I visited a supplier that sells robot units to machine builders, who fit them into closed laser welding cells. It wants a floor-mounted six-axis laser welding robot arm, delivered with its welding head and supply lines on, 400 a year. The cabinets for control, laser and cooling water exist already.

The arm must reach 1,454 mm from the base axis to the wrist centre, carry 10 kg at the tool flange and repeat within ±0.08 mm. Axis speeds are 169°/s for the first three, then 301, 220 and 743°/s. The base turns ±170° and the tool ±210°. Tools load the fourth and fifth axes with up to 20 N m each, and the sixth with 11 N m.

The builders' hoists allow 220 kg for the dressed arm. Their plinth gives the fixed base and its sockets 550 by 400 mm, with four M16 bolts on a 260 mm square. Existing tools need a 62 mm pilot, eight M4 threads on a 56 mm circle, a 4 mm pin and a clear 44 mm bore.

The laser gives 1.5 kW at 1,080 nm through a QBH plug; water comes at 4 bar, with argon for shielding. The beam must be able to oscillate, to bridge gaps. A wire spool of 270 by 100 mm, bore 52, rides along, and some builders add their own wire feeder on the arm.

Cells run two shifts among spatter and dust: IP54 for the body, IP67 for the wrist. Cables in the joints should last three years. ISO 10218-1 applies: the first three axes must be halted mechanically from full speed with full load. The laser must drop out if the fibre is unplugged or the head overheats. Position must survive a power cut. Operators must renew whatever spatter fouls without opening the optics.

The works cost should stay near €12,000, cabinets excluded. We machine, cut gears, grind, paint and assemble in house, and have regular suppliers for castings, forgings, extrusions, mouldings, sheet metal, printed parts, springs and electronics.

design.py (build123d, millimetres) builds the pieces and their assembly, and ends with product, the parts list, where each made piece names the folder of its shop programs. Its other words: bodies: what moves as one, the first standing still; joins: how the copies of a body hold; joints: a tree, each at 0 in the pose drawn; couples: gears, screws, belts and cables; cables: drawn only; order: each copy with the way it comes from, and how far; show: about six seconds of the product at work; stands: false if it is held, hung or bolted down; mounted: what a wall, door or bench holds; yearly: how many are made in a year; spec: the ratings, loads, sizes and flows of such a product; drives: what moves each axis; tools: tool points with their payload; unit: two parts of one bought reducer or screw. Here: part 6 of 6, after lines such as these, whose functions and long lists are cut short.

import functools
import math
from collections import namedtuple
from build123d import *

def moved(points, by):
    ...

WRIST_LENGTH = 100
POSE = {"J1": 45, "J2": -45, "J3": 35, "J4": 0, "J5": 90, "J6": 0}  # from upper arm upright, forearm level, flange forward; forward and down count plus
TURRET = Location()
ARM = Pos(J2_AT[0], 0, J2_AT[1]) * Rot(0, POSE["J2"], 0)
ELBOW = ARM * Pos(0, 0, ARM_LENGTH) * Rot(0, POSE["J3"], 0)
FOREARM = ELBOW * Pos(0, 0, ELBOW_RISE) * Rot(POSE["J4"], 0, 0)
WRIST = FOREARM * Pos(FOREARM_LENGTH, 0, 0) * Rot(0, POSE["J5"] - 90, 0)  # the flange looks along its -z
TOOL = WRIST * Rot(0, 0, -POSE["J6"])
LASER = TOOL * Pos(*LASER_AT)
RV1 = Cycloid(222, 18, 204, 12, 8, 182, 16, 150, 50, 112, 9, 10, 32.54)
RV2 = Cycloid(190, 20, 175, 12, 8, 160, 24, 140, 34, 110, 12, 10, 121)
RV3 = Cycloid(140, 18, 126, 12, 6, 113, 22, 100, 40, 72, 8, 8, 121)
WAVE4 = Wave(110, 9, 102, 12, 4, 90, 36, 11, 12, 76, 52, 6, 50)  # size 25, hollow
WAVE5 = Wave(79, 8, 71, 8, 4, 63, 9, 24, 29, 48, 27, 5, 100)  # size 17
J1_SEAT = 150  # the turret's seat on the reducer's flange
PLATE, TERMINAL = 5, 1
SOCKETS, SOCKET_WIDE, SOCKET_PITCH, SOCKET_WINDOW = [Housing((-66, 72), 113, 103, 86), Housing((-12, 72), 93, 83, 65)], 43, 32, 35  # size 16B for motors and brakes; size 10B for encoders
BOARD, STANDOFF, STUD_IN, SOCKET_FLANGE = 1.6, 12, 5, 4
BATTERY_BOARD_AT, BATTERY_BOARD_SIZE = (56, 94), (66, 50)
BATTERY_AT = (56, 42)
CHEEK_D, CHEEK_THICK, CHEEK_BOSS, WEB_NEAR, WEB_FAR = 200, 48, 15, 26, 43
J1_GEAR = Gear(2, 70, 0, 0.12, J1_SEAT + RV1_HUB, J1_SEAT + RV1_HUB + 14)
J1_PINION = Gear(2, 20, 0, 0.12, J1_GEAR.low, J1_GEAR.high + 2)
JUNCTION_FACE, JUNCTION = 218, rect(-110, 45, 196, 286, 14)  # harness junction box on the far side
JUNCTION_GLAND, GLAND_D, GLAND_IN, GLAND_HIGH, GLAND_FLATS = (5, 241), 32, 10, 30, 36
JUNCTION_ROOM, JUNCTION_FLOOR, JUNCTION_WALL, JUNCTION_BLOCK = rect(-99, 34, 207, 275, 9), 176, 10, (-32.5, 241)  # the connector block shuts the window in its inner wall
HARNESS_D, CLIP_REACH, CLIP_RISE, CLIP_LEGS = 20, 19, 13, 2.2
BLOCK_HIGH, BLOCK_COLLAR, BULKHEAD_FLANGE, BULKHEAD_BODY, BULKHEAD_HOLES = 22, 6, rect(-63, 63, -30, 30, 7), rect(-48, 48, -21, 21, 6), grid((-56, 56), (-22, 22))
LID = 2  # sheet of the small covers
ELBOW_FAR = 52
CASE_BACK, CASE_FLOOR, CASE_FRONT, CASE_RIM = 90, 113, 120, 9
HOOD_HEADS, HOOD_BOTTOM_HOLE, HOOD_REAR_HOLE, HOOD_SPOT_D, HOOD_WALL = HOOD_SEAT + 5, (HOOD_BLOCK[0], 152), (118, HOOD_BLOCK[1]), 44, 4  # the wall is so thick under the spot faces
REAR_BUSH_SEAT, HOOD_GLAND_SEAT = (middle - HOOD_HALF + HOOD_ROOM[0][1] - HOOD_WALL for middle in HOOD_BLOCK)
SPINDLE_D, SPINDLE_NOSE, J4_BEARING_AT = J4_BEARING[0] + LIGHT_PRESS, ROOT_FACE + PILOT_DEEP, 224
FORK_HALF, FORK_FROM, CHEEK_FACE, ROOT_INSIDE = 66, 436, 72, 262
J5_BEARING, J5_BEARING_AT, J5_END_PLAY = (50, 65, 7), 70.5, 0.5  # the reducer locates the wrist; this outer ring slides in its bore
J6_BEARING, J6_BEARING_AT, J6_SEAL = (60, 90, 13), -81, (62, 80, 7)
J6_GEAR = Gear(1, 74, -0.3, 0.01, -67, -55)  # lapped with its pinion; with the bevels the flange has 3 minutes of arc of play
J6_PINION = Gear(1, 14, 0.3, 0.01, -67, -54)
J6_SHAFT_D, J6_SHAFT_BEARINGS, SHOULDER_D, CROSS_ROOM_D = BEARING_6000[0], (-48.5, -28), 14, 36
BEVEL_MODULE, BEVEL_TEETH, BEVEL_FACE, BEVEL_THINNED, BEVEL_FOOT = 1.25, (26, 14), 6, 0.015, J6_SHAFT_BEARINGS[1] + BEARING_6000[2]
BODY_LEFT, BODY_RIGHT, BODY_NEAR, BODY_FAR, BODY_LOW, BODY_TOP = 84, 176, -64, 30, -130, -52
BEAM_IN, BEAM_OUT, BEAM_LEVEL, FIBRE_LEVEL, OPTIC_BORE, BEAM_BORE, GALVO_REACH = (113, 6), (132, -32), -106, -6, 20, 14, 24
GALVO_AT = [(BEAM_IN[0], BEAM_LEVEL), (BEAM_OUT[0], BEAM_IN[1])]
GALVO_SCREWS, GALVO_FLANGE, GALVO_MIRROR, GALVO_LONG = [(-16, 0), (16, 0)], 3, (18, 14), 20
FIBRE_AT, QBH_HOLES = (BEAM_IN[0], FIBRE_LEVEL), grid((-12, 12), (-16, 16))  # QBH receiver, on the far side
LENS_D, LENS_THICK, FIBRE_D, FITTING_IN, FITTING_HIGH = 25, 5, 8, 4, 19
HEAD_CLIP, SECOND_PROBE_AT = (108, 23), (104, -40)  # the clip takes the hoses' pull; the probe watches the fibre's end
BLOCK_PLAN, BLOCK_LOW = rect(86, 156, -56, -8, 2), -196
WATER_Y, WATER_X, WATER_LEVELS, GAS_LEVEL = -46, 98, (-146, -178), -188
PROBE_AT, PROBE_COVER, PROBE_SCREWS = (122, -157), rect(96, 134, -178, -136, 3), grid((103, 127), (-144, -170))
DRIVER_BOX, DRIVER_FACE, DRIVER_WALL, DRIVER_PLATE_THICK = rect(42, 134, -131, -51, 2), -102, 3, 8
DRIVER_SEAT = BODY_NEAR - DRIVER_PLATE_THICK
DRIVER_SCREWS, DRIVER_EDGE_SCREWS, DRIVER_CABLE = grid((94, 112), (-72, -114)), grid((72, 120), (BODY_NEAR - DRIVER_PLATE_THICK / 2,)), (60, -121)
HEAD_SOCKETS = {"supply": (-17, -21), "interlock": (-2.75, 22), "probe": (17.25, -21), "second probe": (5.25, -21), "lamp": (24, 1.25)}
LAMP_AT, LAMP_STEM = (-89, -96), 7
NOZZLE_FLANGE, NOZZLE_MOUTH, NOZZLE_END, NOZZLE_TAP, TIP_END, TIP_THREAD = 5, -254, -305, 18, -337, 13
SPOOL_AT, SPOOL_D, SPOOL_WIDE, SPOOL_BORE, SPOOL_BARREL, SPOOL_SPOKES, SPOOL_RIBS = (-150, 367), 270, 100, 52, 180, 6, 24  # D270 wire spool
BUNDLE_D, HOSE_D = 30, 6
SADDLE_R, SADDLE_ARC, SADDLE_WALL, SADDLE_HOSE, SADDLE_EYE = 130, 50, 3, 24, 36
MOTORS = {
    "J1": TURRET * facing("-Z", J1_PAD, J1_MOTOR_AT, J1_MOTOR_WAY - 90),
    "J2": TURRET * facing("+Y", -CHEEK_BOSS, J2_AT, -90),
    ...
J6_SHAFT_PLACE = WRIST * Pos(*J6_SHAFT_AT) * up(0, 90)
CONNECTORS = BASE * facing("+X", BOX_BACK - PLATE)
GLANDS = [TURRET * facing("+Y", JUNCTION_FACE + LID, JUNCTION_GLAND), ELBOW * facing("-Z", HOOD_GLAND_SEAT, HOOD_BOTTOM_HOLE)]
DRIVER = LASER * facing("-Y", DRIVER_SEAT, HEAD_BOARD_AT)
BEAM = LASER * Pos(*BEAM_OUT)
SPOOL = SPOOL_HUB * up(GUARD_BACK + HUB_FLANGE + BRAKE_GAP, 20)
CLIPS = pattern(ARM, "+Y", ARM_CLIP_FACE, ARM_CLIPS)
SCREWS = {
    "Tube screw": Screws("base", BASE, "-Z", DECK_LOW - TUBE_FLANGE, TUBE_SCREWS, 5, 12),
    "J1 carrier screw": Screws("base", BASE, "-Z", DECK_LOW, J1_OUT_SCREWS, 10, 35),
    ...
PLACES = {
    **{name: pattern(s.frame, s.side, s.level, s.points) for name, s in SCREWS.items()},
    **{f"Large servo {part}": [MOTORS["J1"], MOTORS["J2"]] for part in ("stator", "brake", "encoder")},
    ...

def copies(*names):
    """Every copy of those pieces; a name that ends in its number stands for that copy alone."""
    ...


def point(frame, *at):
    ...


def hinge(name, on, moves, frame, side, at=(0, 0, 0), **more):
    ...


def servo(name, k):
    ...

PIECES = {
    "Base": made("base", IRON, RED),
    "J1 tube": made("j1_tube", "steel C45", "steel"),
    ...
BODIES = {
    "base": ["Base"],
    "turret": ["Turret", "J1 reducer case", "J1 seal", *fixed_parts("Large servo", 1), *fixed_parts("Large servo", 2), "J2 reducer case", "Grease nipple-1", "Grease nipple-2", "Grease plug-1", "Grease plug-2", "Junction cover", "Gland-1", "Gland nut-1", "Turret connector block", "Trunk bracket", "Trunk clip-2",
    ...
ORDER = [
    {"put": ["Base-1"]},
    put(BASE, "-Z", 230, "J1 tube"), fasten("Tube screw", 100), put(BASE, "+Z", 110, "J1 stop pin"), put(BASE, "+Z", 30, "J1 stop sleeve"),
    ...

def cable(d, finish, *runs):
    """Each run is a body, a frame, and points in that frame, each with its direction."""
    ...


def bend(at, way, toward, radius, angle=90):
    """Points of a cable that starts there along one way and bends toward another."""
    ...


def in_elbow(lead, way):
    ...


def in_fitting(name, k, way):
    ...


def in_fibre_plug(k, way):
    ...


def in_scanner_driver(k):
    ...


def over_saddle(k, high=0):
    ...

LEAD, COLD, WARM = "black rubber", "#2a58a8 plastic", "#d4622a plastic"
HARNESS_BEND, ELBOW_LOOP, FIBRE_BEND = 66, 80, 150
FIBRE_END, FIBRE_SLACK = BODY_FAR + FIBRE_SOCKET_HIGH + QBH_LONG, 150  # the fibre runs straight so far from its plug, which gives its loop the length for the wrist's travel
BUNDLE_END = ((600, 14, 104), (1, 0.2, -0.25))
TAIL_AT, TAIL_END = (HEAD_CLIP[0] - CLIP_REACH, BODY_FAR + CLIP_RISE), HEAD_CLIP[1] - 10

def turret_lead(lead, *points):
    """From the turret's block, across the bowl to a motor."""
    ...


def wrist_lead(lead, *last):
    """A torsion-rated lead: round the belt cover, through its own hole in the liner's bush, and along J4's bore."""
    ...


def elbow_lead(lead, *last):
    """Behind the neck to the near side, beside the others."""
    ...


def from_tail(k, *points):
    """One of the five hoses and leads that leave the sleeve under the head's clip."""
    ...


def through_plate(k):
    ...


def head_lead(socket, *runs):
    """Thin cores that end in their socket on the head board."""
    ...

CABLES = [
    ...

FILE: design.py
    cable(4, LEAD, ("base", CONNECTORS, ((SOCKETS[1].at[0], 96, 16), "+Z"), ((12, 98, 48), "+X"), ((BATTERY_BOARD_AT[0] - 20, 100, PLATE + STANDOFF + 9), "-Z"))),
    cable(3, LEAD, ("base", CONNECTORS, ((SOCKETS[1].at[0], 84, 16), "+Z"), ((34, 90, 56), "+X"), ((BATTERY_BOARD_AT[0] + 20, BATTERY_BOARD_AT[1], PLATE + STANDOFF + 7), "-Z"))),
    cable(3, LEAD, ("base", CONNECTORS, ((*BATTERY_AT, PLATE + 18), "+Z"), ((BATTERY_AT[0], 60, 42), "+Y"), ((BATTERY_AT[0], 78, PLATE + STANDOFF + 7), "-Z"))),
    turret_lead("J1", ((-42, 90, 233), (-0.65, -1, 0)), ((-100, -10, 250), (-0.4, -1, 0.4)), ((-104, -108, 304), (0.6, -0.6, 0.55))),
    turret_lead("J1 encoder", ((-42, 90, 252), (-0.65, -1, 0)), ((-92, -10, 272), (0, -1, 0.7)), ((-76, -100, 350), (0.4, -0.5, 0.7))),
    turret_lead("J2", ((-14, 80, 231), (-0.45, -1, 0)), ((-66, -70, 244), (0, -1, 0.1)), ((0, -146, 262), (1, -0.25, 0.2)), ((60, -148, 280), (1, 0.1, 0.4)), ((140, -120, 330), (0.7, 0.3, 0.7))),
    turret_lead("J2 encoder", ((-14, 80, 252), (-0.45, -1, 0)), ((-56, -70, 260), (0, -1, 0.1)), ((0, -148, 276), (1, -0.25, 0.2)), ((60, -152, 292), (1, 0, 0.4)), ((140, -160, 342), (0.7, 0, 0.7))),
    # The arm's harness is eight loose leads of 4 to 6, the power and encoder leads of J3 to J6, in a soft sleeve that ends at the glands; it is drawn as one, 20 across
    # It is gripped by a gland at each end and two clips between; its loops pass round the ends of J2's and J3's axes, and stay slack over their ranges
    cable(HARNESS_D, "#33362a rubber", ("turret", GLANDS[0], ((0, 0, JUNCTION_FLOOR + SOCKET_FLANGE + BLOCK_COLLAR - JUNCTION_FACE - LID), "+Z")),
          ("turret", TURRET, *bend((JUNCTION_GLAND[0], JUNCTION_FACE + LID + GLAND_HIGH, JUNCTION_GLAND[1]), "+Y", (1, 0, 0.7), HARNESS_BEND, 105), ((172, 262, 430), (-0.1, -0.3, 1))),
          *(("upper arm", clip, ((CLIP_REACH, s * 8, CLIP_RISE), "-Y")) for clip in CLIPS for s in (1, -1)),
          ("elbow", ELBOW, *bend((-36, 250, -76), (-math.sqrt(3), 0, 1), (1, -0.8, math.sqrt(3)), ELBOW_LOOP, 150),
           *bend((HOOD_BOTTOM_HOLE[0] - HARNESS_BEND, HOOD_BOTTOM_HOLE[1], HOOD_GLAND_SEAT - GLAND_HIGH - HARNESS_BEND), "+X", "+Z", HARNESS_BEND),
           *bend((*HOOD_BOTTOM_HOLE, HOOD_GLAND_SEAT + 6), "+Z", (0.35, -1, 0), HARNESS_BEND - 5, 50)), in_elbow("harness", "-Z")),
    elbow_lead("J3", ((92, -92, 96), (0.3, -0.3, -1)), ((86, -104, -20), (-0.2, 0, -1)), ((34, -104, -104), (-1, 0, -0.1))),
    elbow_lead("J3 encoder", ((82, -88, 94), (0.3, -0.4, -1)), ((80, -124, -20), (-0.25, -0.2, -1)), ((28, -154, -92), (-1, -0.1, -0.1))),
    elbow_lead("J4", ((100, -96, 124), (1, -0.6, -0.15)), ((156, -121, 120), (1, 0, 0))),
    elbow_lead("J4 encoder", ((102, -92, 116), (1, -0.6, -0.15)), ((200, -121, 112), (1, 0, 0.15))),
    wrist_lead("J5", ((332, -10, 0), "+X")),
    wrist_lead("J5 encoder", ((290, 0, -8.5), (1, 0.4, 0)), ((340, 28, 2), (1, 0.3, 0.1))),
    wrist_lead("J6"),
    wrist_lead("J6 encoder"),
    cable(BUNDLE_D, "#33362a rubber", ("base", TURRET, ((-1150, 0, BUNDLE_D / 2), "+X"), ((-880, 0, 130), (0.7, 0, 0.7)), ((-663, 0, 317), (1, 0, 0.5))),
          ("elbow", TURRET, ((-531, 0, 520), (0.05, 0, 1)), ((-526, -4, 790), "+Z")), over_saddle(1), ("elbow", TURRET, ((-210, 0, 1228), (1, 0, 0.55))), over_saddle(0), ("elbow", TURRET, ((165, 6, 1322), (1, 0, -0.12))), ("forearm", FOREARM, BUNDLE_END)),
    cable(HARNESS_D, "#33362a rubber", ("tool", LASER, ((*TAIL_AT, TAIL_END), "+Z"), *bend((*TAIL_AT, HEAD_CLIP[1] + 4), "+Z", (-1, -0.35, 0), HARNESS_BEND, 85)),
          ("forearm", FOREARM, (BUNDLE_END[0], tuple(-v for v in BUNDLE_END[1])))),
    cable(HOSE_D, LEAD, ("elbow", TURRET, ((-520, -8, 985), (0.15, 0, 1))), over_saddle(1, SADDLE_HOSE), ("elbow", TURRET, ((-308, 0, 1243), (1, 0, 0.5))), over_saddle(0, SADDLE_HOSE),
          ("elbow", TURRET, ((230, -14, 1364), "+X")), ("tool", LASER, ((112, -44, 104), (0.78, -0.1, -0.6))), in_fitting("Wire fitting", 0, "-Z")),
    cable(HOSE_D, "clear", in_fitting("Wire fitting", 1, "+Z"), ("tool", LASER, ((161, -42, BLOCK_LOW + 4), (-0.15, 0.35, -1))), in_fitting("Wire fitting", 2, "-Z")),
    # The fibre leaves the bundle at the front saddle, and reaches its plug in a wide, free loop behind the forearm
    cable(FIBRE_D, LEAD, ("tool", LASER, ((FIBRE_AT[0], FIBRE_END, FIBRE_LEVEL), "+Y"), *bend((FIBRE_AT[0], FIBRE_END + FIBRE_SLACK, FIBRE_LEVEL), "+Y", (-4, 0, 3), FIBRE_BEND, 180)),
          ("elbow", FOREARM, *bend((528, 152, 174), "-Y", (-1, 0, -0.06), FIBRE_BEND, 85))),
    cable(7, LEAD, from_tail(2, ((66, 46, -88), (-0.25, -0.05, -1)), ((DRIVER_CABLE[0], 14, DRIVER_CABLE[1]), "-Y"), ((DRIVER_CABLE[0], DRIVER_SEAT - 4, DRIVER_CABLE[1]), "-Y"))),
    cable(6, LEAD, from_tail(3, ((72, 22, -72), (-0.3, -0.8, -0.55))), in_scanner_driver(2)),
    head_lead("supply", ("tool", LASER, ((DRIVER_CABLE[0], DRIVER_SEAT - 4, DRIVER_CABLE[1]), "-Y")), ("tool", DRIVER, ((-26, -33, 19), "+Z"), ((-21, -26.5, 26.5), (0.6, 0.8, 0)))),
    head_lead("probe", ("tool", LASER, ((PROBE_AT[0], BLOCK_PLAN[0][1], PROBE_AT[1]), "-Y"), ((112, -66, -152), (-1, 0, 0.4)), ((82, -56, -130), (-0.2, 0, 1))), through_plate(0), ("tool", DRIVER, ((2.5, -30, 26.5), (1, 0.6, 0)), ((11, -24.5, 26.5), (1, 0.6, 0)))),
    head_lead("second probe", ("tool", LASER, ((SECOND_PROBE_AT[0], BODY_FAR, SECOND_PROBE_AT[1]), "+Y"), ((103, 37, -47), (-0.1, 0, -1)), ((87, 33, -86), (-0.7, -0.3, -0.7)), ((82.5, 24, -93), "-Y"), ((82.5, -48, -93), "-Y"), ((81, -58, -104), "-Z"), ((79.5, -57.5, -115), "-Z")),
              through_plate(1), ("tool", DRIVER, ((0, -26.5, 27), (1, 1, 0)))),
    head_lead("interlock", ("tool", LASER, ((FIBRE_AT[0], BODY_FAR + 2, FIBRE_LEVEL - 20), "-Z"), ((87, 34, -89), (-0.8, -0.2, -0.6)), ((82, 24, -95), "-Y"), ((81, -50, -94), "-Y"), ((79, -58, -102), "-Z"), ((80, -56, -115), "-Z")),
              through_plate(2), ("tool", DRIVER, ((-6, -28, 25), "+Y"), ((-3, 15, 26.5), "+Y"))),
    *(cable(1.2, finish, ("tool", LASER, ((DRIVER_BOX[1][0] - LAMP_STEM, LAMP_AT[0], LAMP_AT[1] + v), "-X")), ("tool", DRIVER, ((31, v - 3, 26), (-1, 0.7, 0)), ((*moved([HEAD_SOCKETS["lamp"]], (0, v))[0], STANDOFF + BOARD + 6), "-Z"))) for v, finish in ((1.25, "#c0283c plastic"), (-1.25, LEAD))),
    cable(3, LEAD, ("tool", LASER, ((GALVO_AT[0][0], BODY_FAR + GALVO_LONG, GALVO_AT[0][1]), "+Y"), ((107, 63, -93), (-0.5, 0, 1)), ((92, 43, -76), (-0.8, -0.7, 0.1))), in_scanner_driver(0)),
    cable(3, LEAD, ("tool", LASER, ((GALVO_AT[1][0], GALVO_AT[1][1] + OPTIC_BORE / 2, BODY_LOW - 10), "+Y"), ((110, 36, -130), (-0.8, 0, 0.6)), ((80, 28, -96), (-0.3, -0.7, 0.6))), in_scanner_driver(1)),
    cable(HOSE_D, COLD, from_tail(0, ((104, 80, -66), (0.25, 1, 0))), in_fibre_plug(0, "-Y")),
    cable(HOSE_D, COLD, in_fibre_plug(1, "+Y"), in_fitting("Hose fitting", 5, "-Z")),
    cable(HOSE_D, WARM, in_fitting("Hose fitting", 6, "+Z"), ("tool", LASER, ((132, 84, -112), (-0.65, 0, -0.75))), in_fitting("Hose fitting", 2, "-Z")),
    cable(HOSE_D, WARM, from_tail(4, ((84, 48, -76), (0, 0.1, -1)), ((86, 50, -138), "-Z")), in_fitting("Hose fitting", 3, "-Z")),
    cable(HOSE_D, LEAD, from_tail(1, ((92, 64, -130), (0.15, 0, -1))), in_fitting("Hose fitting", 4, "-Z")),
    cable(HOSE_D, "clear", in_fitting("Hose fitting", 0, "+Z"), ("tool", LASER, *bend((36, WATER_Y, -142), "-X", "-Z", 20, 180)), in_fitting("Hose fitting", 1, "-Z")),
]

product = {
    "name": "Six-axis laser welding robot",
    "yearly": 400,
    "pieces": PIECES,
    "bodies": {name: copies(*names, *(screw for screw, s in SCREWS.items() if s.body == name)) for name, names in BODIES.items()},
    "joins": [
        *([a, b, "press"] for a, b in (
            ("J1 stop sleeve-1", "J1 stop pin-1"), ("J1 seal-1", "Turret-1"), ("J4 seal-1", "Elbow-1"), ("J5 seal-1", "Forearm-1"), ("J6 seal-1", "Wrist cap-1"), ("Core plug-1", "Upper arm-1"), ("Core plug-2", "Upper arm-1"), ("Bevel seal-1", "Trunnion-1"), ("Tool pin-1", "Flange-1"),
            ("J4 bearing outer-1", "Elbow-1"), ("J4 bearing inner-1", "J4 spindle-1"), ("J5 bearing inner-1", "Trunnion-1"), ("J6 bearing outer-1", "Wrist-1"), ("J6 bearing inner-1", "Flange-1"),
            ("J5 pin-1", "Wrist-1"), ("J5 pin-2", "Wrist-1"), ("Bevel pin-1", "J6 pinion-1"), ("Beam plug-1", "Head body-1"), ("Beam plug-2", "Head body-1"),
            ("Mount pin-1", "Head mount-1"), ("Mount pin-2", "Head mount-1"), ("Mirror pin-1", "Collimator housing-1"), ("Mirror pin-2", "Head body-1"), ("Core plug-3", "Elbow-1"), ("Rear bush-1", "Hood-1"), ("Liner bush-1", "J4 liner-1"), ("Lead bush-1", "Driver plate-1"), ("Sensor bush-1", "Driver plate-1"))),
        *([f"{bearing}-{k}", seat, "press"] for k in (1, 2) for bearing, seat in (("Pinion bearing outer", "Pinion cartridge-1"), ("Pinion bearing inner", "J6 pinion-1"), ("Bevel bearing outer", "Trunnion-1"), ("Bevel bearing inner", "Bevel pinion-1"))),
        *([a, b, "glue"] for a, b in (
            ("J1 stop pin-1", "Base-1"), ("J4 liner-1", "Belt cover-1"), ("Temperature probe-1", "Lens block-1"), ("Temperature probe-2", "Collimator housing-1"), ("Guard band-1", "Guard back-1"), ("Brake washer-1", "Spool spindle-1"))),
        *([a, b, "clamp"] for a, b in (
            ("Pulley 30-1", "Small servo rotor-1"), ("Pulley 30-2", "Small servo rotor-2"), ("Pulley 20-1", "Small servo rotor-3"), ("Driven pulley 30-1", "J5 wave generator-1"), ("Pulley 64-1", "Bevel pinion-1"))),
        *([a, b, "linked"] for a, b in (("Filler wire-1", "Spool-1"), ("Front spring-1", "Hanger rod-1"), ("Saddle-1", "Front spring-1"), ("Rear spring-1", "Hanger rod-2"), ("Saddle-2", "Rear spring-1"))),
    ],

    "joints": [
        hinge("J1", "base", "turret", TURRET, "+Z", (0, 0, J1_SEAT)),
        hinge("J2", "turret", "upper arm", ARM, "+Y", (0, CHEEK_THICK, 0)),
        hinge("J3", "upper arm", "elbow", ELBOW, "+Y", (0, ELBOW_FAR, 0)),
        hinge("J4", "elbow", "forearm", FOREARM, "+X", (J4_BEARING_AT, 0, 0)),
        hinge("J5", "forearm", "wrist", WRIST, "+Y"),
        hinge("J6", "wrist", "tool", WRIST, "-Z", (0, 0, J6_BEARING_AT), after={"J5": 10 - POSE["J5"]}),  # the whole range needs the wrist straight; bent square, the head meets the forearm
        hinge("J1 input", "turret", "J1 input", TURRET, "+Z", (0, 0, J1_SEAT + 16)),
        hinge("J4 input", "elbow", "J4 input", FOREARM, "+X", (CASE_FRONT + 10, 0, 0)),
        hinge("J5 input", "forearm", "J5 input", WRIST, "+Y", (0, -CHEEK_FACE, 0)),
        hinge("J6 shaft", "wrist", "J6 shaft", J6_SHAFT_PLACE, "-Z", (0, 0, J6_SHAFT_BEARINGS[1])),
        hinge("J6 input", "wrist", "J6 input", WRIST, "+Y", (0, J5_BEARING_AT, 0)),
        *(hinge(f"{j} rotor", on, f"{j} rotor", MOTORS[j], side) for j, on, side in (("J1", "turret", "-Z"), ("J2", "turret", "+Z"), ("J3", "elbow", "+Z"), ("J4", "elbow", "-Z"), ("J5", "forearm", "-Z"), ("J6", "forearm", "+Z"))),
        hinge("spool", "turret", "spool", SPOOL, "+Z", (0, 0, SPOOL_WIDE / 2), holds_by=["Brake washer-1", "Spool-1"]),
    ],
    "couples": [
        {"follows": "J1 input", "drive": "J1", "ratio": -RV1.ratio, "between": ["J1 reducer input-1", "J1 reducer carrier-1"], "unit": True},
        {"follows": "J1 rotor", "drive": "J1 input", "ratio": -J1_GEAR.teeth / J1_PINION.teeth, "between": ["J1 pinion-1", "Centre gear-1"]},
        {"follows": "J2 rotor", "drive": "J2", "ratio": RV2.ratio, "between": ["J2 reducer input-1", "J2 reducer carrier-1"], "unit": True},
        {"follows": "J3 rotor", "drive": "J3", "ratio": -RV3.ratio, "between": ["J3 reducer input-1", "J3 reducer carrier-1"], "unit": True},
        {"follows": "J4 input", "drive": "J4", "ratio": -WAVE4.ratio, "between": ["J4 wave generator-1", "J4 flexspline-1"], "unit": True},
        {"follows": "J4 rotor", "drive": "J4 input", "between": ["Pulley 30-1", "Pulley 48-1"], "belt": "J4 belt-1"},
        {"follows": "J5 input", "drive": "J5", "ratio": -WAVE5.ratio, "between": ["J5 wave generator-1", "J5 flexspline-1"], "unit": True},
        {"follows": "J5 rotor", "drive": "J5 input", "between": ["Pulley 30-2", "Driven pulley 30-1"], "belt": "J5 belt-1"},
        {"follows": "J6 shaft", "drive": "J6", "ratio": -J6_GEAR.teeth / J6_PINION.teeth, "between": ["J6 pinion-1", "J6 gear-1"]},
        {"follows": "J6 input", "drive": "J6 shaft", "ratio": -BEVEL_TEETH[0] / BEVEL_TEETH[1], "between": ["Bevel pinion-1", "Bevel wheel-1"]},
        {"follows": "J6 rotor", "drive": "J6 input", "between": ["Pulley 20-1", "Pulley 64-1"], "belt": "J6 belt-1"},
    ],
    "drives": [{"joint": j, "by": servo(*motor)[:2], "rated": rated, "peak": peak, "speed": speed, "brake": True, **more} for j, motor, rated, peak, speed, more in (
        ("J1", ("Large servo", 1), 490, 1220, 169, {}), ("J2", ("Large servo", 2), 580, 1450, 169, {}), ("J3", ("Elbow servo", 1), 245, 610, 169, {}),
        ("J4", ("Small servo", 1), 36, 98, 301, {}), ("J5", ("Small servo", 2), 31, 70, 220, {}), ("J6", ("Small servo", 3), 17, 34, 743, {"with": "J5"}))],  # J6's peak is held to what its bevel pair bears
    "tools": [{"on": "Flange-1", "at": point(TOOL, 0, 0, -WRIST_LENGTH), "payload_kg": 10}],
    "cables": CABLES,
    "order": ORDER,
    "show": [
        {"move": {"J1": -45, "J2": 60, "J3": -10, "J5": -30}, "seconds": 1.5},
        {"move": {"J1": 10, "J2": 88, "J3": -58, "J4": 20, "J5": -20, "J6": 25}, "seconds": 1.8, "steady": True},
        {"move": {"J1": 40, "J2": 62, "J3": -12, "J4": -35, "J5": -45, "J6": -30}, "seconds": 1.2, "steady": True},
        {"move": {"J1": 0, "J2": 0, "J3": 0, "J4": 0, "J5": 0, "J6": 0}, "seconds": 1.5},
    ],
    "stands": False,
    "mounted": ["Base-1"],
    "spec": {
        "grams": 183000,  # the arm's 170 kg, and 13 for the head, the spool set and the hangers
        "mates": [["Base-1", "holes 260"], ["Flange-1", "PCD 56"]],
        "flows": [
            *({"of": "water", "bar": 4, "in": point(PLACES["Hose fitting"][a], 0, 0, 1), "out": point(PLACES["Hose fitting"][b], 0, 0, 1), "bore": 2} for a, b in ((5, 6), (2, 0), (1, 3))),
            {"of": "argon", "bar": 0.3, "in": point(PLACES["Hose fitting"][4], 0, 0, 1), "out": point(BEAM, 0, 0, TIP_END + 2), "bore": 2},
        ],
    },
}
